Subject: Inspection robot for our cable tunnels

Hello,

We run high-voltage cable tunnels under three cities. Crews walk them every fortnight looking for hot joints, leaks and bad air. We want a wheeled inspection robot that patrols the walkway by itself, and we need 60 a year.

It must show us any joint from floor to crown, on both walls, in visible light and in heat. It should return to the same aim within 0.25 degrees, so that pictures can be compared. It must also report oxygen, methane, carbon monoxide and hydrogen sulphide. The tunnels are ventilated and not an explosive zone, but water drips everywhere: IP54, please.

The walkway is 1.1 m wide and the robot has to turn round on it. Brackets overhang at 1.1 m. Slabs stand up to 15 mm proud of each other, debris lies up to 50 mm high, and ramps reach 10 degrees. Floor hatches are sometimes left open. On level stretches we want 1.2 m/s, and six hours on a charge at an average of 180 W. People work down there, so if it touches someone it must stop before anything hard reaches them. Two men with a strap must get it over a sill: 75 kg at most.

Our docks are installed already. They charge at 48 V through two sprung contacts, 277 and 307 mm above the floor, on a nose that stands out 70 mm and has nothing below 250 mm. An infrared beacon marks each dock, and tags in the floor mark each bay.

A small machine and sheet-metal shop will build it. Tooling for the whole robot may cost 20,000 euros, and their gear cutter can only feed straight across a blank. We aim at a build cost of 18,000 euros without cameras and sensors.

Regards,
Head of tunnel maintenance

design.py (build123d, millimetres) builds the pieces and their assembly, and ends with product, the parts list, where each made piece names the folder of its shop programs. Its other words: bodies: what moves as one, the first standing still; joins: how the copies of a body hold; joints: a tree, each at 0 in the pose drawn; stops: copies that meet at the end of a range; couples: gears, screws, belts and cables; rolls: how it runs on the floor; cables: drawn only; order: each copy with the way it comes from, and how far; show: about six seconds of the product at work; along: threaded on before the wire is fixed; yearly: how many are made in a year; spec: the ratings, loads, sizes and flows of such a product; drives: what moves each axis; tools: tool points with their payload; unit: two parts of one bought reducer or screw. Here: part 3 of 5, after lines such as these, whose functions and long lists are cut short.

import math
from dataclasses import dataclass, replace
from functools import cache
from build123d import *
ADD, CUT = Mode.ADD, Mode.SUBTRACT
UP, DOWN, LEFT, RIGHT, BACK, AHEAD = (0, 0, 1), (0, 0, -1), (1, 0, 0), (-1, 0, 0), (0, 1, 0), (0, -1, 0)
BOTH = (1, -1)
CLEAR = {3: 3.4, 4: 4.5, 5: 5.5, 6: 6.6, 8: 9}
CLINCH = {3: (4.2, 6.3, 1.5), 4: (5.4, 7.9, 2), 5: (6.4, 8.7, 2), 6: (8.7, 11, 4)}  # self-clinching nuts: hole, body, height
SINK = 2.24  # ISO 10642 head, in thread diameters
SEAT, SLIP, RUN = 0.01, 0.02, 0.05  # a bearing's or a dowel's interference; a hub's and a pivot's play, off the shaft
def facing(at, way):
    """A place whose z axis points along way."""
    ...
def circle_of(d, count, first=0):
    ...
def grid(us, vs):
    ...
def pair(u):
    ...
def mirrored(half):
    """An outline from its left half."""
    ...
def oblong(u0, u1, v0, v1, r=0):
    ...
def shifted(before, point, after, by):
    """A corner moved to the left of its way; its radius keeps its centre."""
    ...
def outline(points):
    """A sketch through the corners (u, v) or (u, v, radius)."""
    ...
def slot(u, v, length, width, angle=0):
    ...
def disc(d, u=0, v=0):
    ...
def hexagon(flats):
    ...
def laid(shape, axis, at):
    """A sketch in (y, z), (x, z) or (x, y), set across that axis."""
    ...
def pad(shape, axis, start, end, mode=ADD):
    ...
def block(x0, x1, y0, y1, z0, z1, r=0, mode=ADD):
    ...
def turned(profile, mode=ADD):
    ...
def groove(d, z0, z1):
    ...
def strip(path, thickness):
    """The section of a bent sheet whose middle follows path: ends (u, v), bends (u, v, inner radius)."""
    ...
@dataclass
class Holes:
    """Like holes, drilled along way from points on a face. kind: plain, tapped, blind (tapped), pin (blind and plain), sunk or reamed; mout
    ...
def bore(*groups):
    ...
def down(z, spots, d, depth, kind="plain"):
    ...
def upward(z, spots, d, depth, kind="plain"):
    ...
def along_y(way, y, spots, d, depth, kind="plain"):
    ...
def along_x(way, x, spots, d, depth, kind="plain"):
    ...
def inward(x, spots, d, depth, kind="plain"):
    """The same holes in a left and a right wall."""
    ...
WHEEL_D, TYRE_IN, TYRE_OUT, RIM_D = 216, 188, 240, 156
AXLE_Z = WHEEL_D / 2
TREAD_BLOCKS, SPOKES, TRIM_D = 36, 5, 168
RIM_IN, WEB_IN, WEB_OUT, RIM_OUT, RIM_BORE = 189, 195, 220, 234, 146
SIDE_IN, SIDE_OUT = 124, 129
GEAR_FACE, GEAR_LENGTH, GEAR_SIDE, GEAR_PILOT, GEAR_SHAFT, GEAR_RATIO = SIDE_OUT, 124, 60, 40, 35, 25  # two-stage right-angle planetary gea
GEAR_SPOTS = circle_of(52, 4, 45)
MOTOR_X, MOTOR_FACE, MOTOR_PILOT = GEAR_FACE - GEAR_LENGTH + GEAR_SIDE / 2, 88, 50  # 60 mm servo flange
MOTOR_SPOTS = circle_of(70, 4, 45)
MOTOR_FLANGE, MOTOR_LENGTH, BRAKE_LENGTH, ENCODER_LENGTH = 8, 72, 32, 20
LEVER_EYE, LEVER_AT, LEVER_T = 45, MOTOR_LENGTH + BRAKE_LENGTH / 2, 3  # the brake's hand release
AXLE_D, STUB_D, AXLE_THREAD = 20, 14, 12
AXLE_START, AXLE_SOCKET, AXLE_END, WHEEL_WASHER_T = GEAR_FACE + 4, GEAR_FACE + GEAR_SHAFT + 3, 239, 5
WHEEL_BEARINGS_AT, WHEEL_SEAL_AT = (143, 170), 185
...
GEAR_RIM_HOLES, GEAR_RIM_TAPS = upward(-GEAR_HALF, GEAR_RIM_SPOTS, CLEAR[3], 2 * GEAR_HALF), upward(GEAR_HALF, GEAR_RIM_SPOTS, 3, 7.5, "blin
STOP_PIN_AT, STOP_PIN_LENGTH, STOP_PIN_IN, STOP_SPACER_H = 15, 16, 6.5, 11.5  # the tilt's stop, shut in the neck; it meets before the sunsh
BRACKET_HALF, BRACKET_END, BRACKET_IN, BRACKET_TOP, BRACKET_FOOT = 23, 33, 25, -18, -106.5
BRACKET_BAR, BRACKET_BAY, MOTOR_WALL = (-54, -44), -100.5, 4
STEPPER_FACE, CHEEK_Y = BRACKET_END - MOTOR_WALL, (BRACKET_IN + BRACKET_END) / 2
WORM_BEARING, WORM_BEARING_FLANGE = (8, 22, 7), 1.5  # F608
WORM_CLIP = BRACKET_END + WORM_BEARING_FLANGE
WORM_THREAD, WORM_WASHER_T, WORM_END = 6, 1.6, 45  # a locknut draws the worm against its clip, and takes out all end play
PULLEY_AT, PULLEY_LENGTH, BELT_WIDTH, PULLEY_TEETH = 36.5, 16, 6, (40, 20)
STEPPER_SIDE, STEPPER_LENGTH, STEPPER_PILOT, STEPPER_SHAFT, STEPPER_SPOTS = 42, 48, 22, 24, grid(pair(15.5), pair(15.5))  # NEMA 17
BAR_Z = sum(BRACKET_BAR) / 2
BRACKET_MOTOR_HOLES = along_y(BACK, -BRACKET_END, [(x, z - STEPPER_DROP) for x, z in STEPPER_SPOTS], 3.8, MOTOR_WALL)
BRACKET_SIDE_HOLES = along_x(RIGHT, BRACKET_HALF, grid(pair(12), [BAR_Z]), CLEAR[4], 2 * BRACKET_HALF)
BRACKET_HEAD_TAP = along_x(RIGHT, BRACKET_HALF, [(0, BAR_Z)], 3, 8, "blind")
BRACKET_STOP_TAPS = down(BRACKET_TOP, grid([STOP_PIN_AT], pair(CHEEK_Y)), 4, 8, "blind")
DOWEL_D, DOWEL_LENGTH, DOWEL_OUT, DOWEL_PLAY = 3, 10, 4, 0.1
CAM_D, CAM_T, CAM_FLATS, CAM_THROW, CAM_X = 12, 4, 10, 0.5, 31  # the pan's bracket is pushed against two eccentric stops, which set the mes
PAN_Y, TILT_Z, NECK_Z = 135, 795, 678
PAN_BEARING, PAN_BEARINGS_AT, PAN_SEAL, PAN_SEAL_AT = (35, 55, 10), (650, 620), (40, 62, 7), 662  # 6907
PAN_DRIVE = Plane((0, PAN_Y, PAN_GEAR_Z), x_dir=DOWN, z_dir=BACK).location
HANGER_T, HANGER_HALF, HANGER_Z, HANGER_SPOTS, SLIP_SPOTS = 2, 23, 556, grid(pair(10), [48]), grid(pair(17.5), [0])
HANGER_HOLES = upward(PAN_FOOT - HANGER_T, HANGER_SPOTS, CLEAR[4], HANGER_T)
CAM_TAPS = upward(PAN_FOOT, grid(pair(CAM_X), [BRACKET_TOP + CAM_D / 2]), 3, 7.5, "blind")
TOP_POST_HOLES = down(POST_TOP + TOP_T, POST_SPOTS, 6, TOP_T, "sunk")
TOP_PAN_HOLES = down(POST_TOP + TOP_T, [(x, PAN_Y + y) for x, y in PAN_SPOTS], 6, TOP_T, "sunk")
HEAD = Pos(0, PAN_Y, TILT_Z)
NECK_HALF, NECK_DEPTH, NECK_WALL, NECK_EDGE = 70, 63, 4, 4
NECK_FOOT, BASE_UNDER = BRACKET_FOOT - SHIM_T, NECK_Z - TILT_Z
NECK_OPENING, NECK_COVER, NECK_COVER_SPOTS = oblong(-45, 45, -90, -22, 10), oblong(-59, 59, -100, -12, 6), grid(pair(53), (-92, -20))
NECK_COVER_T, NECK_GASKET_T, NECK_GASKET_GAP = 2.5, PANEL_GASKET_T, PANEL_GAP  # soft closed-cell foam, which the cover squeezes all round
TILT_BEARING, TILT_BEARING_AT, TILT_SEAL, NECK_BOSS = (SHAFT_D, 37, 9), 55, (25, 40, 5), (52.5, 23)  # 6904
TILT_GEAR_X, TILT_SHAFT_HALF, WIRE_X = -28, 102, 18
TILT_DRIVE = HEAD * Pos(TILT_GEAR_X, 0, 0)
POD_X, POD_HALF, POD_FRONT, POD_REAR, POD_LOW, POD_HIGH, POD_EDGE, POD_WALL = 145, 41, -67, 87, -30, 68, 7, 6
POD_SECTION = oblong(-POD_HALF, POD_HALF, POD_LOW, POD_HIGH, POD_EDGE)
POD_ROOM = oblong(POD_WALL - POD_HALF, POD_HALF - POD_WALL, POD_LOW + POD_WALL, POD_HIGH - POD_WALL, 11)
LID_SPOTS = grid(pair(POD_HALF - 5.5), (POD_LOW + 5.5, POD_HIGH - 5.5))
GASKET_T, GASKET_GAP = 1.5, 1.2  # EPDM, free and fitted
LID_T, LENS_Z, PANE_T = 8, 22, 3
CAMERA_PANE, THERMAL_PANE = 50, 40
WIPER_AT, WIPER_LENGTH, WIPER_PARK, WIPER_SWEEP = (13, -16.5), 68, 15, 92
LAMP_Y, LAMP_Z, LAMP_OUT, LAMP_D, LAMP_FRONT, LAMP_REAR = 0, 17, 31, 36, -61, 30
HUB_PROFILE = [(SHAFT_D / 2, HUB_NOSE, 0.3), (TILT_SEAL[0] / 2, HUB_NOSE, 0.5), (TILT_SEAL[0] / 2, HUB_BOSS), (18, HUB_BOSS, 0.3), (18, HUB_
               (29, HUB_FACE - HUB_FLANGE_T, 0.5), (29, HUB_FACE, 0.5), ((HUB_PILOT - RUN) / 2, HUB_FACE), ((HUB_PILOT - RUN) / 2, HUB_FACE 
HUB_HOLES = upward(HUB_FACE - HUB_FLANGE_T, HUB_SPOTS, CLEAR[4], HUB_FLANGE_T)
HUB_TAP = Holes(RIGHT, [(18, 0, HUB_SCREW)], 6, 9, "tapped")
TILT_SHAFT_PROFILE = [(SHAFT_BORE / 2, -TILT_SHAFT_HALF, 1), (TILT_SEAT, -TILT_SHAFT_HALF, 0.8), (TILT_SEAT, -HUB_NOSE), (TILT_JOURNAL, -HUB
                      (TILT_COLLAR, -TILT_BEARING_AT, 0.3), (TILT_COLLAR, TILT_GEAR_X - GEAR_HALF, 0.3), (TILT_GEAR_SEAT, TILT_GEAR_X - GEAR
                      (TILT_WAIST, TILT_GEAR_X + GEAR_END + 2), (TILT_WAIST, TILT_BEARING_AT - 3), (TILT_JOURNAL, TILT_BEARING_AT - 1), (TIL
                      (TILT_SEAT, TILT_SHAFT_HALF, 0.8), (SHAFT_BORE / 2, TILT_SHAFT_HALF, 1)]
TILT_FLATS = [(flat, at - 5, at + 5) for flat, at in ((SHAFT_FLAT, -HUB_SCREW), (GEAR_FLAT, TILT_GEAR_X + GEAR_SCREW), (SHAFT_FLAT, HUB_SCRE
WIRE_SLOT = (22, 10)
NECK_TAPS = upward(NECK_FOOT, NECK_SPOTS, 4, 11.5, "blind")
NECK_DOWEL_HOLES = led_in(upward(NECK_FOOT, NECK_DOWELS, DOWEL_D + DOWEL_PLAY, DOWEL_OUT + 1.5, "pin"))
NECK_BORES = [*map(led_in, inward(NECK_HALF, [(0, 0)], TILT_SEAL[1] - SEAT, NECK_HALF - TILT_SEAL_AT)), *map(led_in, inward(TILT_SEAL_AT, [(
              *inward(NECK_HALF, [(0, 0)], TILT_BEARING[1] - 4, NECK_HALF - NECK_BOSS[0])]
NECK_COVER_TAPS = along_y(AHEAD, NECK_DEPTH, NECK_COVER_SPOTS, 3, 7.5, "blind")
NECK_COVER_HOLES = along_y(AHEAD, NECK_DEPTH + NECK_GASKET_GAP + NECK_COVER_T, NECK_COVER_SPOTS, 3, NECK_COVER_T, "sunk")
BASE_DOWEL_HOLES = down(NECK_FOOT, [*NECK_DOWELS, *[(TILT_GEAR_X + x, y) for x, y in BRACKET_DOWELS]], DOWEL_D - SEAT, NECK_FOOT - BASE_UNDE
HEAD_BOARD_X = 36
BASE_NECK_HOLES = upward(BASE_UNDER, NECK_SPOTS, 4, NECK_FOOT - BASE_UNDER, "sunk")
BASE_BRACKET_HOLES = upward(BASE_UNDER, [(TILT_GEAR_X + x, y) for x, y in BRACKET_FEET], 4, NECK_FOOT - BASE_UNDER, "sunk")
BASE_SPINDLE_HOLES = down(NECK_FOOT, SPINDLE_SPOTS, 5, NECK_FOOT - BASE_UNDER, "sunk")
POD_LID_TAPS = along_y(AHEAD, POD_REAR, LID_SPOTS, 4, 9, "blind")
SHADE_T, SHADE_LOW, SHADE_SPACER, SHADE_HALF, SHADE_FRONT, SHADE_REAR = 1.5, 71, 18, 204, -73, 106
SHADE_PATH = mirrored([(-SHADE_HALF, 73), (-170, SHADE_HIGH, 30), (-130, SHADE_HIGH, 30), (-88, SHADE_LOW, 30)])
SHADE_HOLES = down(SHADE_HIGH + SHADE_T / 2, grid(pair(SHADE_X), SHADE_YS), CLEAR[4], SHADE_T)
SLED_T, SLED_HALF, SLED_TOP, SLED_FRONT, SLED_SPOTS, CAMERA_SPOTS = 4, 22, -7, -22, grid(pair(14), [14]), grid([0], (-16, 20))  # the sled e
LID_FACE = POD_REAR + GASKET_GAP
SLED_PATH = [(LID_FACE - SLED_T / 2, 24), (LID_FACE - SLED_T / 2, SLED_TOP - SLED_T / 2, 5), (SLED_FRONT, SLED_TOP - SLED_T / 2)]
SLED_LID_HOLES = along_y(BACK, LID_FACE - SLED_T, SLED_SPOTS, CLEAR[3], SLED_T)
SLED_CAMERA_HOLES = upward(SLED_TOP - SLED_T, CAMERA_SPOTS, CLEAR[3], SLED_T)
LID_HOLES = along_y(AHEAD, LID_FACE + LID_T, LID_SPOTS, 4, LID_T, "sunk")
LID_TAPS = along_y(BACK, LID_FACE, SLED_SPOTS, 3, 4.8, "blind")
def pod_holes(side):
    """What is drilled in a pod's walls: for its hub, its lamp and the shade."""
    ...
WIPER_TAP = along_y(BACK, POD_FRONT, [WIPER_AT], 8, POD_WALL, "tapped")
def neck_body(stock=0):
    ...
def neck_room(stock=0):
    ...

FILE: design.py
def make_neck_housing():
    with BuildPart() as housing:  # its rim is laid in flange sealant, which leaves the worm's mesh as machined
        add(neck_body())
        add(neck_room(), mode=CUT)
        pad(NECK_OPENING, "y", NECK_DEPTH - NECK_WALL, NECK_DEPTH, CUT)
        bore(NECK_TAPS, NECK_DOWEL_HOLES, NECK_COVER_TAPS, *NECK_BORES)
    return housing.part


def make_neck_cover():
    with BuildPart() as cover:
        pad(NECK_COVER, "y", NECK_DEPTH + NECK_GASKET_GAP, NECK_DEPTH + NECK_GASKET_GAP + NECK_COVER_T)
        bore(NECK_COVER_HOLES)
    return cover.part


def make_neck_gasket():
    with BuildPart() as gasket:
        pad(NECK_COVER, "y", NECK_DEPTH, NECK_DEPTH + NECK_GASKET_T)
        pad(NECK_OPENING, "y", NECK_DEPTH, NECK_DEPTH + NECK_GASKET_T, CUT)
        bore(along_y(BACK, NECK_DEPTH, NECK_COVER_SPOTS, 3.2, NECK_GASKET_T))
    return gasket.part


def make_tilt_shaft():
    with BuildPart() as shaft:
        turned(TILT_SHAFT_PROFILE)
        for flat, *span in TILT_FLATS:
            block(flat, SHAFT_D, -SHAFT_D, SHAFT_D, *span, mode=CUT)
        pad(slot(0, WIRE_X, *WIRE_SLOT, 90), "x", 0, SHAFT_D, CUT)
    return shaft.part


def make_pod_hub():
    with BuildPart() as hub:  # its flange is laid on the pod in flange sealant
        turned(HUB_PROFILE)
        bore(HUB_HOLES, HUB_TAP)
    return hub.part


def pod_room(stock=0):
    with BuildPart() as room:
        pad(POD_ROOM, "y", POD_FRONT + POD_WALL, POD_REAR + stock)
        fillet(room.edges().group_by(Axis.Y)[0], 2)
    return room.part


def pod(side, pane, *more):
    with BuildPart() as shell:
        pad(POD_SECTION, "y", POD_FRONT, POD_REAR)
        add(pod_room(), mode=CUT)
        bore(along_y(BACK, POD_FRONT, [(0, LENS_Z)], pane + 1, PANE_T), along_y(BACK, POD_FRONT, [(0, LENS_Z)], pane - 8, POD_WALL), POD_LID_TAPS, *pod_holes(side), *more)
    return shell.part


def make_camera_pod():
    return pod(1, CAMERA_PANE, WIPER_TAP)


def make_thermal_pod():
    return pod(-1, THERMAL_PANE)


def make_pod_lid():
    with BuildPart() as lid:
        pad(POD_SECTION, "y", LID_FACE, LID_FACE + LID_T)
        bore(LID_HOLES, LID_TAPS)
    return lid.part


def make_pod_gasket():
    with BuildPart() as gasket:
        pad(POD_SECTION, "y", POD_REAR, POD_REAR + GASKET_T)
        pad(POD_ROOM, "y", POD_REAR, POD_REAR + GASKET_T, CUT)
        bore(along_y(BACK, POD_REAR, LID_SPOTS, 4.2, GASKET_T))
    return gasket.part


def make_camera_sled():
    with BuildPart() as sled:
        pad(strip(SLED_PATH, SLED_T), "x", -SLED_HALF, SLED_HALF)
        bore(SLED_LID_HOLES, SLED_CAMERA_HOLES)
    return sled.part


def make_sunshade():
    with BuildPart() as shade:
        pad(strip(SHADE_PATH, SHADE_T), "y", SHADE_FRONT, SHADE_REAR)
        fillet([e for e in shade.edges() if abs(e.center().X) > SHADE_HALF - 1 and e.length < 2 * SHADE_T], 18)
        bore(SHADE_HOLES)
    return shade.part


# ================================================================ bought pieces: fasteners and bearings

def lathed(profile):
    with BuildPart() as part:
        turned(profile)
    return part.part


def ring(inside, outside, z0, z1):
    return lathed([(inside / 2, z0), (outside / 2, z0), (outside / 2, z1), (inside / 2, z1)])


@cache
def screw(standard):
    """A screw by its catalogue name, with its shank toward -z."""
    kind, size = standard.split()
    d, length = (float(v) for v in size.lstrip("M").split("x"))
    r, tip = d / 2, min(0.12 * d, 0.6)
    head_r = {3: 2.75, 4: 3.5, 5: 4.25, 6: 5}.get(d, 0.95 * d)
    dome_r, dome_h = {6: 5.25}.get(d, 0.95 * d), 0.55 * d
    head, top, key = {
        "ISO4762": ([(r, 0), (head_r, 0), (head_r, d, 0.1 * d)], d, {3: 2.5}.get(d, d - 1)),
        "ISO7380": ([(r, 0), (dome_r, 0), (dome_r, 0.15 * dome_h), (0.9 * dome_r, 0.4 * dome_h), (0.4 * dome_r, dome_h)], dome_h, {3: 2, 4: 2.5}.get(d, d - 2)),
        "ISO10642": ([(r, -0.62 * d), (SINK * r, 0)], 0, {3: 2, 4: 2.5}.get(d, d - 2)),
        "ISO4026": ([(r, 0)], 0, r),
        "ISO4017": ([(r, 0)], 0, 0),
    }.get(kind, ([(r, 0), (0.94 * d, 0), (0.94 * d, 0.45 * d), (0.6 * d, 0.8 * d)], 0.8 * d, 0))
    with BuildPart() as part:
        turned([(0, -length), (r, -length, tip), *head, (0, top)])
        if kind == "ISO4017":
            pad(hexagon(13), "z", 0, 5.3)
        elif key:
            pad(hexagon(key), "z", top - 0.42 * d, top, CUT)
        else:
            for x, y in ((0.45 * d, 0.1 * d), (0.1 * d, 0.45 * d)):
                block(-x, x, -y, y, 0.35 * d, top, mode=CUT)
    return part.part


def nut(d, flats, height, collar=0):
    with BuildPart() as part:
        pad(hexagon(flats), "z", 0, height)
        if collar:
            turned([(0, height), (0.47 * flats, height), (0.4 * flats, height + collar), (0, height + collar)])
        pad(disc(d), "z", 0, height + collar, CUT)
    return part.part


def clinch_nut(d):
    hole, body, height = CLINCH[d]
    return lathed([(d / 2, -0.9), (hole / 2, -0.9), (hole / 2, 0), (body / 2, 0), (body / 2, height), (d / 2, height)])


def ring_nut(d):
    with BuildPart() as part:
        add(ring(d, d + 7, 0, 4))
        for x, y in circle_of(d + 8, 8):
            pad(disc(3, x, y), "z", 0, 4, CUT)
    return part.part


def circlip(d, outside, thickness, gap):
    with BuildPart() as part:
        add(ring(d, outside, 0, thickness))
        block(-gap / 2, gap / 2, 0, outside, 0, thickness, mode=CUT)
    return part.part


def race(size):
    return size[0] + 0.32 * (size[1] - size[0])


def inner_ring(size):
    return lathed([(size[0] / 2, 0, 0.3), (race(size) / 2, 0), (race(size) / 2, size[2]), (size[0] / 2, size[2], 0.3)])


def outer_ring(size, flange=0):
    r, low = size[1] / 2, race(size) / 2 + 0.3
    rim = [(r + flange, 0), (r + flange, flange), (r, flange)] if flange else [(r, 0, 0.3)]
    return lathed([(low, 0), *rim, (r, size[2], 0.3), (low, size[2])])


def lip_seal(size):
    r0, r1, h = size[0] / 2, size[1] / 2, size[2]
    return lathed([(r0, 1), (r0 + 1.5, 0), (r0 + 2.5, 0), (r0 + 2.5, h - 2), (r1 - 1.5, h - 2), (r1 - 1.5, 0), (r1, 0, 0.3), (r1, h, 0.3), (r0 + 1.5, h), (r0, 2)])


def make_wheel_key():
    with BuildPart() as part:
        width, length, middle, floor = WHEEL_KEY
        pad(slot(0, middle, length, width, 90), "y", floor, floor + width)
    return part.part


# ================================================================ bought pieces: running gear

def make_tyre():
    with BuildPart() as tyre:
        r, middle = WHEEL_D / 2, (TYRE_IN + TYRE_OUT) / 2
        revolve(laid([(RIM_D / 2, RIM_IN + 3), (TRIM_D / 2, RIM_IN + 3), (88, TYRE_IN, 4), (r - 2, TYRE_IN, 9), (r + 0.1, middle, 100), (r - 2, TYRE_OUT, 9), (88, TYRE_OUT, 4),
                      (TRIM_D / 2 + 0.5, RIM_OUT), (RIM_D / 2, RIM_OUT)], "y", 0), Axis.Z)
        for z in (middle - 7, middle + 7):
            groove(WHEEL_D - 6, z - 1.2, z + 1.2)
        with BuildPart(mode=Mode.PRIVATE) as notches:
            for side in BOTH:
                shoulder = [(r - 3, 11), (r + 2, 11), (r + 2, 28), (r - 12, 28), (r - 12, 24.5), (r - 6, 22)]
                pad([(u, middle + side * v) for u, v in shoulder], "y", -2, 2)
        add([Rot(0, 0, 360 * (k + 0.5) / TREAD_BLOCKS) * notches.part for k in range(TREAD_BLOCKS)], mode=CUT)
    return tyre.part


def make_hub_cap():
    with BuildPart() as cap:
        turned([(0, 0), (16.5, 0), (16.5, 15.5, 1.5), (0, 16.5)])
        pad(hexagon(17.94), "z", 0, 15, CUT)
    return cap.part


GEAR_TAPS = [down(GEAR_FACE, GEAR_SPOTS, 5, 12), along_y(AHEAD, MOTOR_FACE, [(x, MOTOR_X + z) for x, z in MOTOR_SPOTS], 5, 11)]


def make_gearbox():
    with BuildPart() as case:
        half = GEAR_SIDE / 2
        block(-half, half, -half, half, MOTOR_X - half, MOTOR_X + half, 5)
        pad(disc(GEAR_SIDE - RUN), "z", MOTOR_X + half, GEAR_FACE)
        pad(disc(GEAR_PILOT - SLIP), "z", GEAR_FACE, GEAR_FACE + 3)
        pad(disc(GEAR_SIDE - 2, 0, MOTOR_X), "y", half - 4, MOTOR_FACE - 20)
        pad(oblong(-half, half, MOTOR_X - half, MOTOR_X + half, 3), "y", MOTOR_FACE - 20, MOTOR_FACE)
        bore(down(GEAR_FACE + 3, [(0, 0)], 17.4, 3), down(GEAR_FACE, [(0, 0)], 19.4, GEAR_FACE - 23), along_y(AHEAD, MOTOR_FACE, [(0, MOTOR_X)], MOTOR_PILOT, 3.5), along_y(AHEAD, MOTOR_FACE, [(0, MOTOR_X)], 25.4, MOTOR_FACE - 8), *GEAR_TAPS)
    return case.part


def make_gearbox_output():
    with BuildPart() as shaft:
        r, tip = (STUB_D - SLIP) / 2, GEAR_FACE + GEAR_SHAFT
        turned([(0, 23.3), (9.5, 23.3), (9.5, GEAR_FACE - 0.3), (8.5, GEAR_FACE - 0.3), (8.5, GEAR_FACE + 3), (r, GEAR_FACE + 3), (r, tip, 0.8), (0, tip)])
        pad(slot(0, tip - 15, 25, SOCKET_KEYWAY[0], 90), "y", 0, STUB_D / 2 + 2)
    return shaft.part


def make_gearbox_input():
    return lathed([(0, 9.7 - MOTOR_FACE), (12.5, 9.7 - MOTOR_FACE), (12.5, -4), (STUB_D / 2, -4), (STUB_D / 2, -32), (0, -32)])


def motor_can(z0, z1, hollow, plug):
    with BuildPart() as can:
        half = GEAR_SIDE / 2
        block(-half, half, -half, half, z0, z1, 3)
        for x, y in MOTOR_SPOTS:
            block(math.copysign(18, x), 2 * x, math.copysign(18, y), 2 * y, z0, z1, 4, CUT)
        block(-8, 8, half - 1, half + 7, (z0 + z1 - plug) / 2, (z0 + z1 + plug) / 2, 1)
        pad(disc(hollow), "z", z0 + 3 * (hollow < 9), z1, CUT)
    return can.part


def make_drive_motor():
    with BuildPart() as motor:
        half = GEAR_SIDE / 2
        add(motor_can(-MOTOR_LENGTH, -MOTOR_FLANGE, 31, 20))
        block(-half, half, -half, half, -MOTOR_FLANGE, 0, 3)
        pad(disc(MOTOR_PILOT - SLIP), "z", 0, 3)
        bore(down(3, [(0, 0)], STUB_D + 0.3, 3 + MOTOR_FLANGE), down(0, MOTOR_SPOTS, CLEAR[5], MOTOR_FLANGE))
    return motor.part


def make_drive_rotor():
    end = -MOTOR_LENGTH - BRAKE_LENGTH
    return lathed([(0, end - 12), (4, end - 12), (4, end + 0.3), (6, end + 0.3), (6, 0.3 - MOTOR_LENGTH), (15, 0.3 - MOTOR_LENGTH), (15, -0.3 - MOTOR_FLANGE),
                   (STUB_D / 2, -0.3 - MOTOR_FLANGE), (STUB_D / 2, 30, 0.5), (0, 30)])


def make_release_lever():
    with BuildPart() as lever:
        pad([(GEAR_SIDE / 2, -7), (LEVER_EYE + 4, -4, 3), (LEVER_EYE + 4, 4, 3), (GEAR_SIDE / 2, 7)], "z", -LEVER_AT - LEVER_T, -LEVER_AT)
    return lever.part


CASTER_PLATE_T, CASTER_AXLE = 4, CASTER_D / 2 - CASTER_H


def make_caster_plate():
    with BuildPart() as plate:
        block(-50, 50, -42, 42, -CASTER_PLATE_T, 0, 8)
        turned([(0, 0), (33, 0), (33, -12, 2), (8, -12), (8, -20), (0, -20)])
        bore(down(0, CASTER_SPOTS, CLEAR[8], CASTER_PLATE_T))
    return plate.part


def make_caster_fork():
    with BuildPart() as fork:
        turned([(8.1, -12.1), (36, -12.1, 2), (36, -22, 2), (8.1, -22)])
        cheek = [(-24, -20), (26, -20), (CASTER_TRAIL + 16, CASTER_AXLE - 10, 12), (CASTER_TRAIL - 14, CASTER_AXLE - 10, 12), (-24, -46, 10)]  # clears 50 mm debris
        for side in BOTH:
            pad(cheek, "y", side * 21, side * 25)
            pad(Pos(CASTER_TRAIL, CASTER_AXLE) * hexagon(17), "y", side * 25, side * 33)
        block(-24, -20, -22, 22, -42, -20)
        pad(disc(12, CASTER_TRAIL, CASTER_AXLE), "y", -33, 38)
    return fork.part


def make_caster_wheel():
    return lathed([(6.05, -20.8), (14, -20.8), (14, -14), (22, -8), (42, -8), (46, -17), (51, -17), (51, 17), (46, 17), (42, 8), (22, 8), (14, 14), (14, 20.8), (6.05, 20.8)])


def make_caster_tyre():
    with BuildPart() as tyre:
        revolve(laid([(51, -18), (CASTER_D / 2, -18, 7), (CASTER_D / 2, 18, 7), (51, 18)], "y", 0), Axis.Z)
    return tyre.part


def make_safety_edge():
    with BuildPart() as edge:
        pad(mirrored([(BUMPER_HALF, BUMPER_RETURN), (BUMPER_HALF, BUMPER_FRONT, BUMPER_CORNER)]), "z", BUMPER_LOW, BUMPER_HIGH)
        profile = [(BUMPER_RETURN, BUMPER_HIGH), (BUMPER_FRONT, BUMPER_HIGH), (BUMPER_FRONT, BUMPER_LOW + BUMPER_RISE), (BUMPER_BACK, BUMPER_LOW, 50), (BUMPER_RETURN, BUMPER_LOW)]
        pad(profile, "x", -BUMPER_HALF, BUMPER_HALF, Mode.INTERSECT)
        front = edge.faces().sort_by(Axis.Y)[0]
        fillet(front.edges().filter_by(Axis.X), BUMPER_NOSE_R)
        knee = shifted(*CARRIER_PATH[:3], CARRIER_T / 2)
        tip = BUMPER_BACK + (CARRIER_HALF - knee[0]) * math.tan(math.radians(CARRIER_SWEEP))
        pad(mirrored([(CARRIER_HALF, BUMPER_RETURN), (CARRIER_HALF, tip), knee]), "z", BUMPER_LOW, BUMPER_HIGH, CUT)
    return edge.part


READER_HOLES = along_y(BACK, TRAY_FRONT - READER_EAR_T, READER_SPOTS, CLEAR[3], READER_EAR_T)
READER_OUTLINE = oblong(READER_X - READER_SIZE[0] / 2, READER_X + READER_SIZE[0] / 2, READER_Z + 12 - READER_SIZE[2], READER_Z + 12, 2)


def make_tag_reader():
    with BuildPart() as reader:
        pad(READER_OUTLINE, "y", TRAY_FRONT - READER_SIZE[1] + 2, TRAY_FRONT)
        pad(oblong(READER_X - 20, READER_X + 20, READER_Z, READER_Z + 22, 3), "y", TRAY_FRONT - READER_EAR_T, TRAY_FRONT)
        bore(READER_HOLES)
    return reader.part


def slab(shape, axis, start, end):
    with BuildPart() as part:
        pad(shape, axis, start, end)
    return part.part


# ================================================================ bought pieces: electrics and sensors

PLUG_H = 6


def row(count, pitch):
    return [pitch * (k - (count - 1) / 2) for k in range(count)]


def plug_spots(name):
    """A narrow case has its sockets in a row along it, a wide one in rows across its end."""
    (width, length, _), _, _, sockets, pitch = UNITS[name]
    across = min(int(width / pitch), len(sockets))
    spots = grid([0], row(len(sockets), pitch)) if width < 60 else [(x, 10 - length / 2 + 14 * k) for k in range(2) for x in row(across, pitch)]
    return dict(zip(sockets, spots))


def cased(name):
    """A unit in its case, with two mounting ears, a keyed socket for each lead, and cooling fins on a wide one."""
    with BuildPart() as unit:
        (width, length, height), pitch = UNITS[name][0], UNITS[name][4]
        block(*pair(width / 2), *pair(length / 2), 0, height, 2)
        block(*pair(width / 2 - 2), *pair(length / 2 + EAR), 0, EAR_T, 2)
        u, v = (9, pitch / 2 - 1) if width < 60 else (pitch / 2 - 1, 6)
        for x, y in plug_spots(name).values():
            block(x - u, x + u, y - v, y + v, height, height + PLUG_H)
        for x in row(int(width / 10) - 1 if width > 60 else 0, 10):
            block(x - 2.5, x + 2.5, y + 10, length / 2, height - 5, height, mode=CUT)
        if width > 100:  # an air channel under it
            block(-44, 44, *pair(length), 0, 1.5, mode=CUT)
        bore(down(EAR_T, ear_spots(name), CLEAR[4], EAR_T))
    return unit.part


SPLITTER_XS = row(SPLITTER_WAYS, 11)


def make_bus_splitter():
    with BuildPart() as splitter:
        length, width, height = SPLITTER_SIZE
        block(*pair(length / 2), *pair(width / 2), 0, height, 2)
        for x in SPLITTER_XS:
            block(x - 4, x + 4, -7, 7, height, height + PLUG_H)
    return splitter.part


BATTERY_FRONT, BATTERY_REAR = (BATTERY_Y + s * BATTERY_SIZE[1] / 2 for s in (-1, 1))
BATTERY_PLUGS, KEEPER_D, KEEPER_H = grid((-36, 0, 36), [RAIL_TOP + 107]), 7, 6


def make_battery():
    with BuildPart() as pack:
        width, _, height = BATTERY_SIZE
        block(*pair(width / 2), BATTERY_FRONT, BATTERY_REAR, RAIL_TOP, RAIL_TOP + height, 6)
        block(*pair(width / 2 - 10), BATTERY_FRONT - 22, BATTERY_REAR + 16, RAIL_TOP, RAIL_TOP + BATTERY_EAR_T, 4)
        for x, z in BATTERY_PLUGS:
            pad(oblong(x - 12, x + 12, z - 8, z + 8, 2), "y", BATTERY_FRONT - PLUG_H, BATTERY_FRONT)
        pad(strip(mirrored([(30, BATTERY_FRONT + 1), (30, BATTERY_FRONT - 22, 4)]), 3), "z", RAIL_TOP + 57, RAIL_TOP + 73)
        for x, y in BATTERY_KEEPERS:  # the rear ear slides under two shoulder screws
            pad(slot(x, y + 6, KEEPER_D + 12.6, KEEPER_D + 0.6, 90), "z", RAIL_TOP, RAIL_TOP + BATTERY_EAR_T, CUT)
        bore(down(RAIL_TOP + BATTERY_EAR_T, BATTERY_SPOTS, CLEAR[5], BATTERY_EAR_T))
    return pack.part


def make_thumb_screw():
    return lathed([(0, -12), (2.5, -12, 0.5), (2.5, 0), (5, 0), (5, 7.5), (10, 7.5, 0.4), (10, 11.5, 0.4), (0, 11.5)])


def make_battery_keeper():
    with BuildPart() as part:
        turned([(0, -7), (2.5, -7, 0.5), (2.5, 0), (KEEPER_D / 2, 0), (KEEPER_D / 2, KEEPER_H), (5.5, KEEPER_H), (5.5, KEEPER_H + 2.7, 0.5), (0, KEEPER_H + 2.7)])
        block(-6, 6, -0.6, 0.6, KEEPER_H + 1.4, KEEPER_H + 3, mode=CUT)
    return part.part


LEAD_SPOTS = grid(pair(4), pair(4))


def wall_grommet(spots):
    """For a 22 mm hole in the hull's wall, with a tight way for each lead."""
    with BuildPart() as part:
        turned([(0, -WALL - 1.5), (11, -WALL - 1.5), (12, -WALL), (11, -WALL), (11, 0), (13, 0), (13, 1.5, 0.5), (0, 1.5)])
        bore(down(1.5, spots, 3, WALL + 3))
    return part.part


def make_fan():
    with BuildPart() as fan:
        block(*pair(FAN_SIDE / 2), *pair(FAN_SIDE / 2), 0, FAN_T, 4)
        turned([(16, 0), (38.5, 0), (38.5, FAN_T), (16, FAN_T)], CUT)
        for k in range(7):
            pad(Rot(0, 0, 360 * k / 7) * outline([(14, -2), (39, 4), (37.5, 12), (14, 4)]), "z", 8, 11)
        bore(down(FAN_T, FAN_SPOTS, 3.8, FAN_T))
    return fan.part


def square(half, r=4):
    return oblong(-half, half, -half, half, r)


def make_filter_frame():
    with BuildPart() as frame:
        pad(square(FILTER_HALF), "z", 0, FILTER_DEPTH)
        pad(square(FILTER_HALF + 0.6, 4.6), "z", 3.5, 5)
        pad(square(FILTER_HALF - 1, 3), "z", FILTER_T, FILTER_DEPTH, CUT)
        bore(upward(0, [(0, 0)], 74, FILTER_T), upward(0, FAN_SPOTS, 5.2, FILTER_T))
    return frame.part


def make_filter_mat():
    with BuildPart() as mat:
        pad(square(FILTER_HALF - 1, 3), "z", FILTER_T, FILTER_DEPTH)
        for x, y in FAN_SPOTS:
            block(math.copysign(30, x), 2 * x, math.copysign(30, y), 2 * y, FILTER_T, FILTER_DEPTH, 4, CUT)
    return mat.part


def make_filter_cover():
    with BuildPart() as cover:  # its lip snaps over the frame's bead
        pad(square(FILTER_HALF + 2.2, 6.2), "z", 2, FILTER_DEPTH + 1.5)
        pad(square(FILTER_HALF + 0.7, 4.7), "z", 3.4, FILTER_DEPTH, CUT)
        pad(square(FILTER_HALF + 0.1, 4.1), "z", 2, 3.4, CUT)
        for y in row(9, 8):
            pad(slot(0, y, 72, 5), "z", FILTER_DEPTH, FILTER_DEPTH + 1.5, CUT)
    return cover.part


def make_loudspeaker():
    with BuildPart() as speaker:
        pad(square(SPEAKER_SIDE / 2), "z", 0, FAN_T)
        turned([(0, 0), (27, 0), (9, 7), (0, 5)], CUT)
        bore(down(FAN_T, SPEAKER_SPOTS, 3.8, FAN_T))
    return speaker.part


def make_ring_terminal():
    with BuildPart() as lug:
        pad(slot(LUG_REACH / 2 - 0.5, 0, LUG_REACH + 8, 9), "z", 0, LUG_T)
        pad(disc(5, LUG_REACH, 0), "z", 0, LUG_H)
        bore(upward(0, [(0, 0)], 4.3, LUG_T))
    return lug.part


def make_skirt_pad():
    with BuildPart() as rubber:
        length, width, thickness = SKIRT_PAD
        block(*pair(length / 2), *pair(width / 2), 0, thickness, 2)
        bore(upward(0, [(0, 0)], 5.2, thickness))
    return rubber.part


def panel_part(barrel, length, *bezel):
    """A barrel behind the panel's face (z = 0), and the profile of what stands before it."""
    return lathed([(0, -length), (barrel / 2, -length, 0.6), (barrel / 2, 0), *bezel, (0, bezel[-1][1])])


def sealed_part(barrel, length, flange, *bezel):
    """A panel part whose flange stands on a sealing washer."""
    return lathed([(0, -length), (barrel / 2, -length, 0.6), (barrel / 2, WASHER_GAP), (flange / 2, WASHER_GAP), *bezel, (0, bezel[-1][1])])


def sealing_washer(d):
    return ring(d, SEALING_WASHERS[d], 0, WASHER_T)


def make_main_switch():
    with BuildPart() as switch:
        add(sealed_part(22, 40, 30, (15, 9, 1.5)))
        block(-4, 4, -13, 13, 9, 24, 2)
    return switch.part


def make_capped_socket():
    with BuildPart() as socket:
        add(sealed_part(22, 22, 27, (13.5, 14, 2)))
        block(-3, 3, 10, 22, 8, 11, 1)
    return socket.part


def make_small_sonar():
    return panel_part(SONAR_D - 6, 22, (11, 0), (11, 2, 0.8), (8, 2), (8, 1))


def make_air_probe():
    with BuildPart() as probe:  # with its cap's tether
        add(panel_part(12, 24, (8, 0), (8, 4, 1)))
        pad([(4, 2), (15, -8, 6), (19, -30, 1), (15, -31, 1), (11, -10, 3), (1, -2)], "z", 1, 2.5)
    return probe.part


def make_dome_camera():
    with BuildPart() as dome:
        add(panel_part(DOME_D, 12, (20, 0), (20, 3)))
        revolve(laid([(0, 3), (19, 3), (19, 21, 17), (0, 21)], "y", 0), Axis.Z)
    return dome.part


def make_drop_sensor():
    with BuildPart() as sensor:
        width, length = BEAK_WINDOW
        pad(disc(BEAK_BARREL), "z", -22, 0)
        block(*pair(width / 2), *pair(length / 2), 0, 1.2, 2)
    return sensor.part


def make_dock_eye():
    with BuildPart() as eye:
        pad(slot(0, 0, *DOCK_EYE_SIZE), "z", -PANEL_T, 0)
        block(-17, 17, -8, 8, -PANEL_T - 12, -PANEL_T, 2)
    return eye.part


LIDAR_TAP = upward(0, [(0, 0)], 6.35, 8)


def make_lidar():
    with BuildPart() as lidar:
        r = LIDAR_D / 2
        turned([(0, 0), (r, 0), (r, 1), (r - 3, 1), (r - 3, LIDAR_BAND), (r, LIDAR_BAND), (r, LIDAR_H), (0, LIDAR_H)])
        bore(LIDAR_TAP)
    return lidar.part


def make_lidar_screw():
    with BuildPart() as part:
        turned([(0, -12.7), (6.35 / 2, -12.7, 0.6), (6.35 / 2, 0), (4.75, 0), (4.75, 4, 0.4), (0, 4)])
        pad(hexagon(3.97), "z", 1.5, 4, CUT)
    return part.part


# ================================================================ bought pieces: head

STEPPER_TAPS = down(0, STEPPER_SPOTS, 3, 5.5)


def make_stepper():
    with BuildPart() as motor:
        half = STEPPER_SIDE / 2
        block(-half, half, -half, half, -STEPPER_LENGTH, 0, 5)
        pad(disc(STEPPER_PILOT), "z", 0, 2)
        block(half - 1, half + 6, -8, 8, 2 - STEPPER_LENGTH, 11 - STEPPER_LENGTH)
        bore(down(2, [(0, 0)], 5.2, 44), STEPPER_TAPS)
    return motor.part


def pulley_d(teeth):
    return 2 * teeth / math.pi - 0.5  # GT2


PULLEY_BORES, PULLEY_SCREW = dict(zip(PULLEY_TEETH, (WORM_BEARING[0], 5))), 12.5


def pulley_tap(teeth):
    return Holes(RIGHT, [(PULLEY_BORES[teeth] / 2 + 5, 0, PULLEY_SCREW)], 3, 5.5)

def pulley(teeth):
    with BuildPart() as wheel:
        r, hole = pulley_d(teeth) / 2, PULLEY_BORES[teeth] / 2
        turned([(hole, 0), (r + 2, 0), (r + 2, 1), (r, 1), (r, 8), (r + 2, 8), (r + 2, 9), (hole + 5, 9), (hole + 5, PULLEY_LENGTH), (hole, PULLEY_LENGTH)])
        with BuildSketch(Plane.XY.offset(1)):
            with PolarLocations(r - 0.15, teeth):
                Circle(0.58)
        extrude(amount=7, mode=CUT)
        bore(pulley_tap(teeth))
    return wheel.part


def make_belt():
    with BuildPart() as belt:
        big, small = (pulley_d(teeth) / 2 for teeth in PULLEY_TEETH)
        sin = (big - small) / BELT_SPAN
        cos = math.sqrt(1 - sin ** 2)
        for more, mode in ((1, ADD), (0, CUT)):
            upper, lower = ((r * cos, y - r * sin) for r, y in ((big + more, 0), (small + more, -BELT_SPAN)))
            with BuildSketch(Plane.XY.offset(1.5)):
                with BuildLine():
                    ThreePointArc(upper, (0, big + more), (-upper[0], upper[1]))
                    Line((-upper[0], upper[1]), (-lower[0], lower[1]))
                    ThreePointArc((-lower[0], lower[1]), (0, -BELT_SPAN - small - more), lower)
                    Line(lower, upper)
                make_face()
            extrude(amount=BELT_WIDTH, dir=UP, mode=mode)
    return belt.part


def make_encoder_head():
    with BuildPart() as head:
        pad(oblong(-6, 6, BRACKET_BAR[0], -RING_D / 2 - 0.6, 1), "x", BRACKET_HALF, BRACKET_HALF + 4)
        pad(oblong(-6, 6, -32, -RING_D / 2 - 0.6, 1), "x", RING_AT, BRACKET_HALF)
        bore(along_x(RIGHT, BRACKET_HALF + 4, [(0, BAR_Z)], CLEAR[3], 4))
    return head.part


SLIP_FLANGE = 2.5


def make_slip_ring():
    with BuildPart() as capsule:
        turned([(0, -28), (11, -28, 1), (11, -SLIP_FLANGE), (22, -SLIP_FLANGE), (22, 0), (11, 0), (11, 5), (4.2, 5), (4.2, -20), (0, -20)])
        bore(down(0, SLIP_SPOTS, CLEAR[3], SLIP_FLANGE))
    return capsule.part


def make_locknut():
    with BuildPart() as part:
        turned([(PAN_BEARING[0] / 2, 0), (20.5, 0), (26, 2.5), (26, 8), (PAN_BEARING[0] / 2, 8)])
        for k in range(4):
            pad(Rot(0, 0, 90 * k) * outline(oblong(24, 27, -2.5, 2.5)), "z", 0, 8, CUT)
    return part.part


def make_board_spacer():
    with BuildPart() as spacer:
        pad(hexagon(5), "z", 0, SPACER_H)
        pad(disc(3), "z", -5, 0)
        pad(disc(3), "z", SPACER_H - 5.5, SPACER_H, CUT)
    return spacer.part


CAMERA_TAPS, CAMERA_REAR = upward(SLED_TOP, CAMERA_SPOTS, 3, 5), 36


def camera(half, lens, front):
    with BuildPart() as part:
        pad(oblong(-half, half, SLED_TOP, LENS_Z + half + 3, 3), "y", front, CAMERA_REAR)
        pad(disc(lens, 0, LENS_Z), "y", POD_FRONT + POD_WALL + 1, front)
        pad(oblong(-10, 10, LENS_Z - 4, LENS_Z + 4), "y", CAMERA_REAR, CAMERA_REAR + 4)
        bore(along_y(BACK, POD_FRONT + POD_WALL + 1, [(0, LENS_Z)], lens - 8, 3), CAMERA_TAPS)
    return part.part


def make_head_lamp():
    with BuildPart() as lamp:  # about its stud, which points to -x
        pad(disc(LAMP_D, LAMP_OUT, 0), "y", LAMP_FRONT, LAMP_REAR)
        chamfer(lamp.edges().filter_by(GeomType.CIRCLE), 1)
        pad(disc(22), "x", 0, LAMP_OUT)
        pad(disc(12), "x", -9, 0)
        bore(along_y(BACK, LAMP_FRONT, [(LAMP_OUT, 0)], LAMP_D - 6, 3))
    return lamp.part


def make_wiper_arm():
    with BuildPart() as arm:  # z points ahead from the pod's face
        pad(disc(10), "z", 2, 9)
        pad([(0, -3), (-46, -2), (-46, 2), (0, 3)], "z", 6, 9)
        pad(oblong(-WIPER_LENGTH, -15, -3.5, 3.5, 2), "z", 3, 6)
        pad(disc(3), "z", 2, 8, CUT)
    return arm.part


# ================================================================ where the copies stand

HERE = [Location()]
SIDES = [Pos(0, 0, AXLE_Z) * Rot(0, 90 * s, 0) for s in BOTH]
MOTORS = [facing((s * MOTOR_X, MOTOR_FACE, AXLE_Z), AHEAD) for s in BOTH]
MOUNTS = [Plane((s * GEAR_FACE, 0, AXLE_Z), x_dir=(0, s, 0), z_dir=(s, 0, 0)).location for s in BOTH]
BEAM = Pos(0, CASTER_Y, PIVOT_Z)
CASTERS = [Pos(s * CASTER_X, CASTER_Y, CASTER_H) for s in BOTH]
FORKS = [p * Rot(0, 0, CASTER_SWIVEL) for p in CASTERS]
CASTER_WHEELS = [p * facing((CASTER_TRAIL, 0, CASTER_AXLE), BACK) for p in FORKS]
PIN = facing((0, ARCH_REAR, PIVOT_Z), BACK)
LIDAR = Pos(0, LIDAR_Y, LEDGE_Z)
ANTENNAS = [lean * place for lean, place in zip(SIDE_LEANS, SHOULDERS)]
BUTTONS = [Pos(x, CONSOLE_ROW, CONSOLE_TOP) for x in BUTTON_XS]
SWITCH, STOP = (Pos(x, CONSOLE_ROW, CONSOLE_TOP) for x in (SWITCH_X, STOP_X))
SOCKETS = [CONSOLE_LEAN * facing((s * SOCKET_X, CONSOLE_FRONT, SOCKET_Z), AHEAD) for s in BOTH]
PANEL = FRONT_LEAN * Pos(0, -PANEL_GAP, 0)
FRONT_SONARS = [PANEL * facing((s * SONAR_X, PANEL_FACE, SONAR_Z), AHEAD) for s in BOTH]
BEACON = PANEL * facing((0, PANEL_FACE, BEACON_Z), AHEAD)
CHIN_FLOOR = CHIN_AT * Pos(0, 0, -CHIN_RECESS[2])
PAN = Pos(0, PAN_Y, 0)
DRIVES = [PAN_DRIVE, TILT_DRIVE]
GEARS = [p * Rot(0, 90, 0) for p in DRIVES]
WORMS = [p * facing((0, 0, -WORM_DROP), BACK) for p in DRIVES]
STEPPERS = [p * facing((0, -STEPPER_FACE, -STEPPER_DROP), AHEAD) for p in DRIVES]
PULLEYS = [[p * facing((0, -PULLEY_AT, -drop), AHEAD) for p in DRIVES] for drop in (WORM_DROP, STEPPER_DROP)]
WORM_ENDS = [p * facing((0, s * WORM_CLIP, -WORM_DROP), (0, -s, 0)) for p in DRIVES for s in BOTH]
HUBS = [HEAD * Plane((0, 0, 0), x_dir=DOWN, z_dir=(s, 0, 0)).location for s in BOTH]
PODS = [HEAD * Pos(s * POD_X, 0, 0) for s in BOTH]
LAMPS = [p * Pos(s * POD_HALF, LAMP_Y, LAMP_Z) * Rot(0, 90 - 90 * s, 0) for p, s in zip(PODS, BOTH)]
WIPER = PODS[0] * facing((WIPER_AT[0], POD_FRONT, WIPER_AT[1]), AHEAD)
HEAD_BOARD_AT = HEAD * Pos(HEAD_BOARD_X, 0, NECK_FOOT + SPACER_H)
BOARD_PLACES = {"Power board": POWER_BOARD_AT, "Controller board": CONTROLLER_AT, "Head board": HEAD_BOARD_AT}


def on(parents, places):
    return [parent * place for parent in parents for place in places]


def heights(*zs):
    return [Pos(0, 0, z) for z in zs]


def seats(groups, lift=0):
    return [seat for holes in groups for seat in holes.seats(lift)]


def on_fenders(*spots, lift=0):
    return [lean * seat for lean, holes in zip(SIDE_LEANS, inward(FENDER_X, spots, 0, 0)) for seat in holes.seats(lift + BOND)]


def behind(places, wall=WALL):
    """Where the nuts of panel parts sit."""
    return on(places, [Pos(0, 0, -wall) * Rot(180, 0, 0)])


DROP_SENSORS = [lean * place for lean, place in zip(SIDE_LEANS, BEAKS)]
GROMMETS = [holes.seats() for holes in SIDE_HOLES]
FENDER_WALL = WALL + BOND
FILTERS = [INLET, OUTLET]
RELEASES = TRAY_RELEASE_HOLES.seats()
TERMINALS = [PANEL * facing((0, STRIP_BACK, z), BACK) for z in STRIP_ZS]
SPLITTERS = [*[lean * facing((s * (HULL_HALF - WALL), *SPLITTER_AT), (-s, 0, 0)) for s, lean in zip(BOTH, SIDE_LEANS)], PANEL * facing((0, HULL_FRONT, SPLITTER_Z), BACK)]
CAMS = on([PAN], CAM_TAPS.seats())
WORM_NUTS = on(WORM_ENDS[::2], [Rot(180, 0, 0)])


def far_side(holes):
    """Where a nut sits, at the other end of each hole."""
    return behind(holes.seats(), holes.depth)


SCREWS = {  # catalogue name and places; those that go into metal are set with medium thread lock, which also seals their holes
    "Reader screw": ("ISO4762 M3x8", READER_HOLES.seats()),
    "Bumper screw": ("ISO10642 M5x16", CARRIER_HOLES[0].seats()),
    "Gearbox screw": ("ISO4762 M5x12", on(MOUNTS, MOUNT_HOLES.seats())),
    "Motor screw": ("ISO4762 M5x16", on(MOTORS, upward(-MOTOR_FLANGE, MOTOR_SPOTS, 5, 0).seats())),
    "Mount screw": ("ISO4762 M6x20", on(MOUNTS, MOUNT_FIXINGS.seats())),
    "Housing screw": ("ISO4762 M5x16", on(SIDES, HOUSING_HOLES.seats())),
    "Trim screw": ("ISO4762 M4x35", on(SIDES, RIM_HOLES.seats())),
    "Caster bolt": ("ISO4017 M8x20", [BEAM * Pos(x, y, z + BEAM_T) for x, y, z in BEAM_HOLES.points]),
    "Post screw": ("ISO4762 M6x20", PLATE_POST_HOLES.seats()),
    "Plate screw": ("ISO4762 M5x12", PLATE_HOLES.seats()),
    "Rail screw": ("ISO10642 M4x12", on(RAILS, RAIL_HOLES.seats())),
    "Stand screw": ("ISO4762 M4x8", STAND_HOLES.seats()),
    **{f"{name} screw": ("ISO4762 M4x10" if name in ARCH_UNITS else "ISO4762 M4x8", unit_taps(name, 0).seats(EAR_T)) for name in UNITS},
    **{f"{name} screw": ("ISO7045 M3x6", on([place], down(BOARD_T, board_spots(name), 3, 0).seats())) for name, place in BOARD_PLACES.items()},
    "Shelf screw": ("ISO4762 M5x12", SHELF_HOLES.seats()),
    "Rack screw": ("ISO4762 M5x12", RACK_HOLES.seats()),
    "Hull screw": ("ISO4762 M5x12", DECK_SHELL_HOLES.seats()),
    "Cover screw": ("TAPPING 2.9x9.5", on_fenders(*COVER_SPOTS, lift=COVER_T)),
    "Beak screw": ("TAPPING 2.9x9.5", on_fenders(BEAK_SPOT)),
    "Fan screw": ("TAPPING 4.8x13", FAN_HOLES.seats(FILTER_T)),
    "Speaker screw": ("TAPPING 4.8x13", SPEAKER_HOLES.seats()),
    "Outlet screw": ("ISO7380 M4x10", OUTLET_HOLES.seats(FILTER_T)),
    "Hatch screw": ("TAPPING 2.9x9.5", HATCH_HOLES.seats(PANEL_GAP + COVER_T)),
    "Terminal screw": ("ISO4762 M4x6", on(TERMINALS, heights(LUG_T + 0.5))),
    "Cam screw": ("ISO4762 M3x10", on(CAMS, heights(CAM_T))),
    "Neck cover screw": ("ISO10642 M3x10", on([HEAD], NECK_COVER_HOLES.seats())),
    "Strip screw": ("ISO4762 M4x12", on([PANEL], BLOCK_HOLES.seats(0.5))),
    "Panel screw": ("ISO7380 M3x10", on([PANEL], PANEL_HOLES.seats())),
    "Skirt screw": ("ISO7380 M5x16", seats(SKIRT_HOLES)),
    "Lidar base screw": ("ISO4762 M3x16", on([LIDAR], LIDAR_BASE_HOLES[0].seats())),
    "Top plate screw": ("ISO10642 M6x16", TOP_POST_HOLES.seats()),
    "Pan housing screw": ("ISO10642 M6x16", TOP_PAN_HOLES.seats()),
    "Pan bracket screw": ("ISO4762 M4x55", on([PAN_DRIVE], BRACKET_SIDE_HOLES.seats())),
    "Hanger screw": ("ISO4762 M4x10", on([PAN], HANGER_HOLES.seats())),
    "Slip ring screw": ("ISO4762 M3x8", on([PAN], upward(HANGER_Z, SLIP_SPOTS, 3, 0).seats(SLIP_FLANGE))),
    "Stepper screw": ("ISO7380 M3x8", on(DRIVES, BRACKET_MOTOR_HOLES.seats())),
    "Pulley set screw": ("ISO4026 M3x4", [PULLEYS[k][n] * seat for n in range(2) for k, teeth in enumerate(PULLEY_TEETH) for seat in pulley_tap(teeth).seats(-1)]),
    "Encoder screw": ("ISO4762 M3x10", on(DRIVES, BRACKET_HEAD_TAP.seats(4))),
    "Gear set screw": ("ISO4026 M6x8", on(GEARS, GEAR_TAP.seats(-1))),
    "Worm wheel screw": ("ISO4762 M3x16", on(GEARS, GEAR_RIM_HOLES.seats())),
    "Hub set screw": ("ISO4026 M6x8", on(HUBS, HUB_TAP.seats(-1))),
    "Spindle screw": ("ISO10642 M5x16", on([HEAD], BASE_SPINDLE_HOLES.seats())),
    "Tilt bracket screw": ("ISO10642 M4x16", on([HEAD], BASE_BRACKET_HOLES.seats())),
    "Neck screw": ("ISO10642 M4x20", on([HEAD], BASE_NECK_HOLES.seats())),
    "Stop screw": ("ISO4762 M4x18", on([TILT_DRIVE], BRACKET_STOP_TAPS.seats(STOP_SPACER_H))),
    "Hub screw": ("ISO4762 M4x12", on(HUBS, HUB_HOLES.seats())),
    "Sled screw": ("ISO4762 M3x8", on(PODS, SLED_LID_HOLES.seats())),
    "Camera screw": ("ISO4762 M3x8", on(PODS, SLED_CAMERA_HOLES.seats())),
    "Lid screw": ("ISO10642 M4x16", on(PODS, LID_HOLES.seats())),
    "Shade screw": ("ISO7380 M4x25", on([HEAD], SHADE_HOLES.seats())),
}

PLACES = {
    **dict.fromkeys(["Drive tray", "Deck", "Bumper carrier", "Safety edge", "Tag reader", "Tag reader face", "Equipment plate", "Battery", "Lidar shelf", "Electronics plate",
                     "Hull", "Front seal", "Rear seal", "Tower shell", "Tower nose", "Tower gasket", "Top plate", "Board stand", "Skirt gasket"], HERE),
    **dict.fromkeys(["Front panel", "Panel gasket", "Contact block"], [PANEL]),
    "Panel frame": [FRONT_LEAN],
    **dict.fromkeys(["Gearbox", "Gearbox output", "Wheel key", "Axle", "Bearing housing", "Rim", "Tyre", "Wheel trim"], SIDES),
    **dict.fromkeys(["Drive motor", "Drive rotor", "Drive brake", "Drive encoder"], MOTORS),
    **dict.fromkeys(["Wheel bearing inner", "Wheel bearing outer"], on(SIDES, heights(*WHEEL_BEARINGS_AT))),
    **dict.fromkeys(["Caster wheel", "Caster tyre"], CASTER_WHEELS),
    **dict.fromkeys(["Antenna mount", "Antenna sleeve", "Antenna"], ANTENNAS),
    **dict.fromkeys(["Front sonar", "Sonar bezel"], FRONT_SONARS),
    **dict.fromkeys(["Beacon sensor", "Beacon hood"], [BEACON]),
    **dict.fromkeys(["Lidar", "Lidar window"], [Pos(0, LIDAR_Y, LIDAR_Z)]),
    **dict.fromkeys(["Pan housing", "Pan spindle", "Slip ring hanger"], [PAN]),
    **dict.fromkeys(["Pan bearing inner", "Pan bearing outer"], on([PAN], heights(*PAN_BEARINGS_AT))),
    **dict.fromkeys(["Slip ring", "Slip ring rotor"], [PAN * Pos(0, 0, HANGER_Z)]),
    **dict.fromkeys(["Worm bracket", "Encoder head"], DRIVES),
    **dict.fromkeys(["Worm wheel", "Gear hub", "Encoder ring"], GEARS),
    **dict.fromkeys(["Worm bearing inner", "Worm bearing outer"], WORM_ENDS),
    **dict.fromkeys(["Stepper", "Stepper shaft"], STEPPERS),
    **dict.fromkeys(["Neck base", "Neck housing", "Neck cover", "Neck gasket", "Sunshade"], [HEAD]),
    **dict.fromkeys(["Filter frame", "Filter mat", "Filter cover"], FILTERS),
    **dict.fromkeys(["Tilt bearing inner", "Tilt bearing outer"], on(HUBS, heights(TILT_BEARING_AT))),
    **dict.fromkeys(["Pod lid", "Pod gasket", "Camera sled"], PODS),
    **dict.fromkeys(["Camera pod", "Zoom camera", "Camera window"], PODS[:1]),
    **dict.fromkeys(["Thermal pod", "Thermal camera", "Thermal window"], PODS[1:]),
    **dict.fromkeys(["Head lamp", "Head lamp lens"], LAMPS),
    **dict.fromkeys(["Wiper motor", "Wiper shaft"], [WIPER]),
    **{name: unit[2] for name, unit in UNITS.items()},
    **{name: [place] for name, place in BOARD_PLACES.items()},
    **{name: places for name, (_, places) in SCREWS.items()},
    "Side plate": [facing((x, 0, AXLE_Z), LEFT) for x in (SIDE_IN, -SIDE_OUT)],
    "Gearbox mount": MOUNTS,
    "Release lever": [place * Rot(0, 0, 90 - 90 * s) for place, s in zip(MOTORS, BOTH)],
    "Release knob": RELEASES,
    "Battery rail": RAILS,
    "Battery screw": BATTERY_TAPS.seats(BATTERY_EAR_T),
    "Bus splitter": SPLITTERS,
    "Loudspeaker": behind([SPEAKER]),
    "Rear sonar": REAR_SONAR_HOLES.seats(),
    "Gas port": on_fenders(*GAS_INLETS),
    "Gas port nut": behind(on_fenders(*GAS_INLETS), FENDER_WALL),
    "Outlet nut": far_side(OUTLET_HOLES),
    "Tower hatch": [HATCH],
    "Hatch gasket": [HATCH],
    "Skirt pad": seats(COAMING_HOLES),
    "Ring terminal": TERMINALS,
    "Mesh cam": CAMS,
    "Bracket shim": [TILT_DRIVE],
    "Dowel": on([HEAD], BASE_DOWEL_HOLES.seats(DOWEL_OUT - DOWEL_LENGTH)),
    "Stop spacer": on([TILT_DRIVE], BRACKET_STOP_TAPS.seats()),
    "Slip ring sleeve": [PAN],
    "Worm washer": WORM_NUTS,
    "Worm nut": on(WORM_NUTS, heights(WORM_WASHER_T)),
    "Gearbox input": [facing((s * MOTOR_X, MOTOR_FACE, AXLE_Z), BACK) for s in BOTH],
    "Axle seal": on(SIDES, heights(WHEEL_SEAL_AT)),
    "Axle circlip": on(SIDES, heights(WHEEL_BEARINGS_AT[0] - 1.2)),
    "Trim insert": on(SIDES, TRIM_INSERTS.seats()),
    "Wheel washer": on(SIDES, heights(WEB_OUT)),
    **dict.fromkeys(["Wheel nut", "Hub cap"], on(SIDES, heights(WEB_OUT + WHEEL_WASHER_T))),
    "Cable bush": [facing((0, DECK_FRONT + DECK_T, BUMPER_Z), BACK)],
    "Grommet": [facing((0, TRAY_FRONT, BUMPER_Z), AHEAD)],
    "Caster beam": [BEAM],
    "Pivot bush": on([BEAM], seats(BEAM_PIVOT)),
    "Pivot pin": [PIN],
    "Pivot circlip": [PIN * Pos(0, 0, PIN_GROOVE[1] + 0.05)],
    "Beam buffer": [Pos(s * BUFFER_X, CASTER_Y, ARCH_UNDER) for s in BOTH],
    "Caster plate": CASTERS,
    "Caster fork": FORKS,
    "Caster nut": on([BEAM], BEAM_HOLES.seats(CASTER_PLATE_T)),
    "Tower post": [Pos(x, y, PLATE_TOP) * Rot(0, 0, 180 * (y == POST_REAR)) for x, y in POST_SPOTS],
    "Standoff": [*STAND_STANDOFFS.seats(-STAND_T), *RACK_STANDOFFS.seats(-RACK_T)],
    **dict.fromkeys(["Insert block", "Hull insert"], [*DECK_SHELL_HOLES.seats(-DECK_T), *seats(COAMING_HOLES, -WALL)]),
    "Panel insert": on([FRONT_LEAN], PANEL_INSERTS.seats()),
    "Left fender": SIDE_LEANS[:1],
    "Right fender": SIDE_LEANS[1:],
    "Fender cover": [lean * facing((x, 0, 0), LEFT) for lean, x in zip(SIDE_LEANS, (FENDER_X + BOND, -FENDER_X - BOND - COVER_T))],
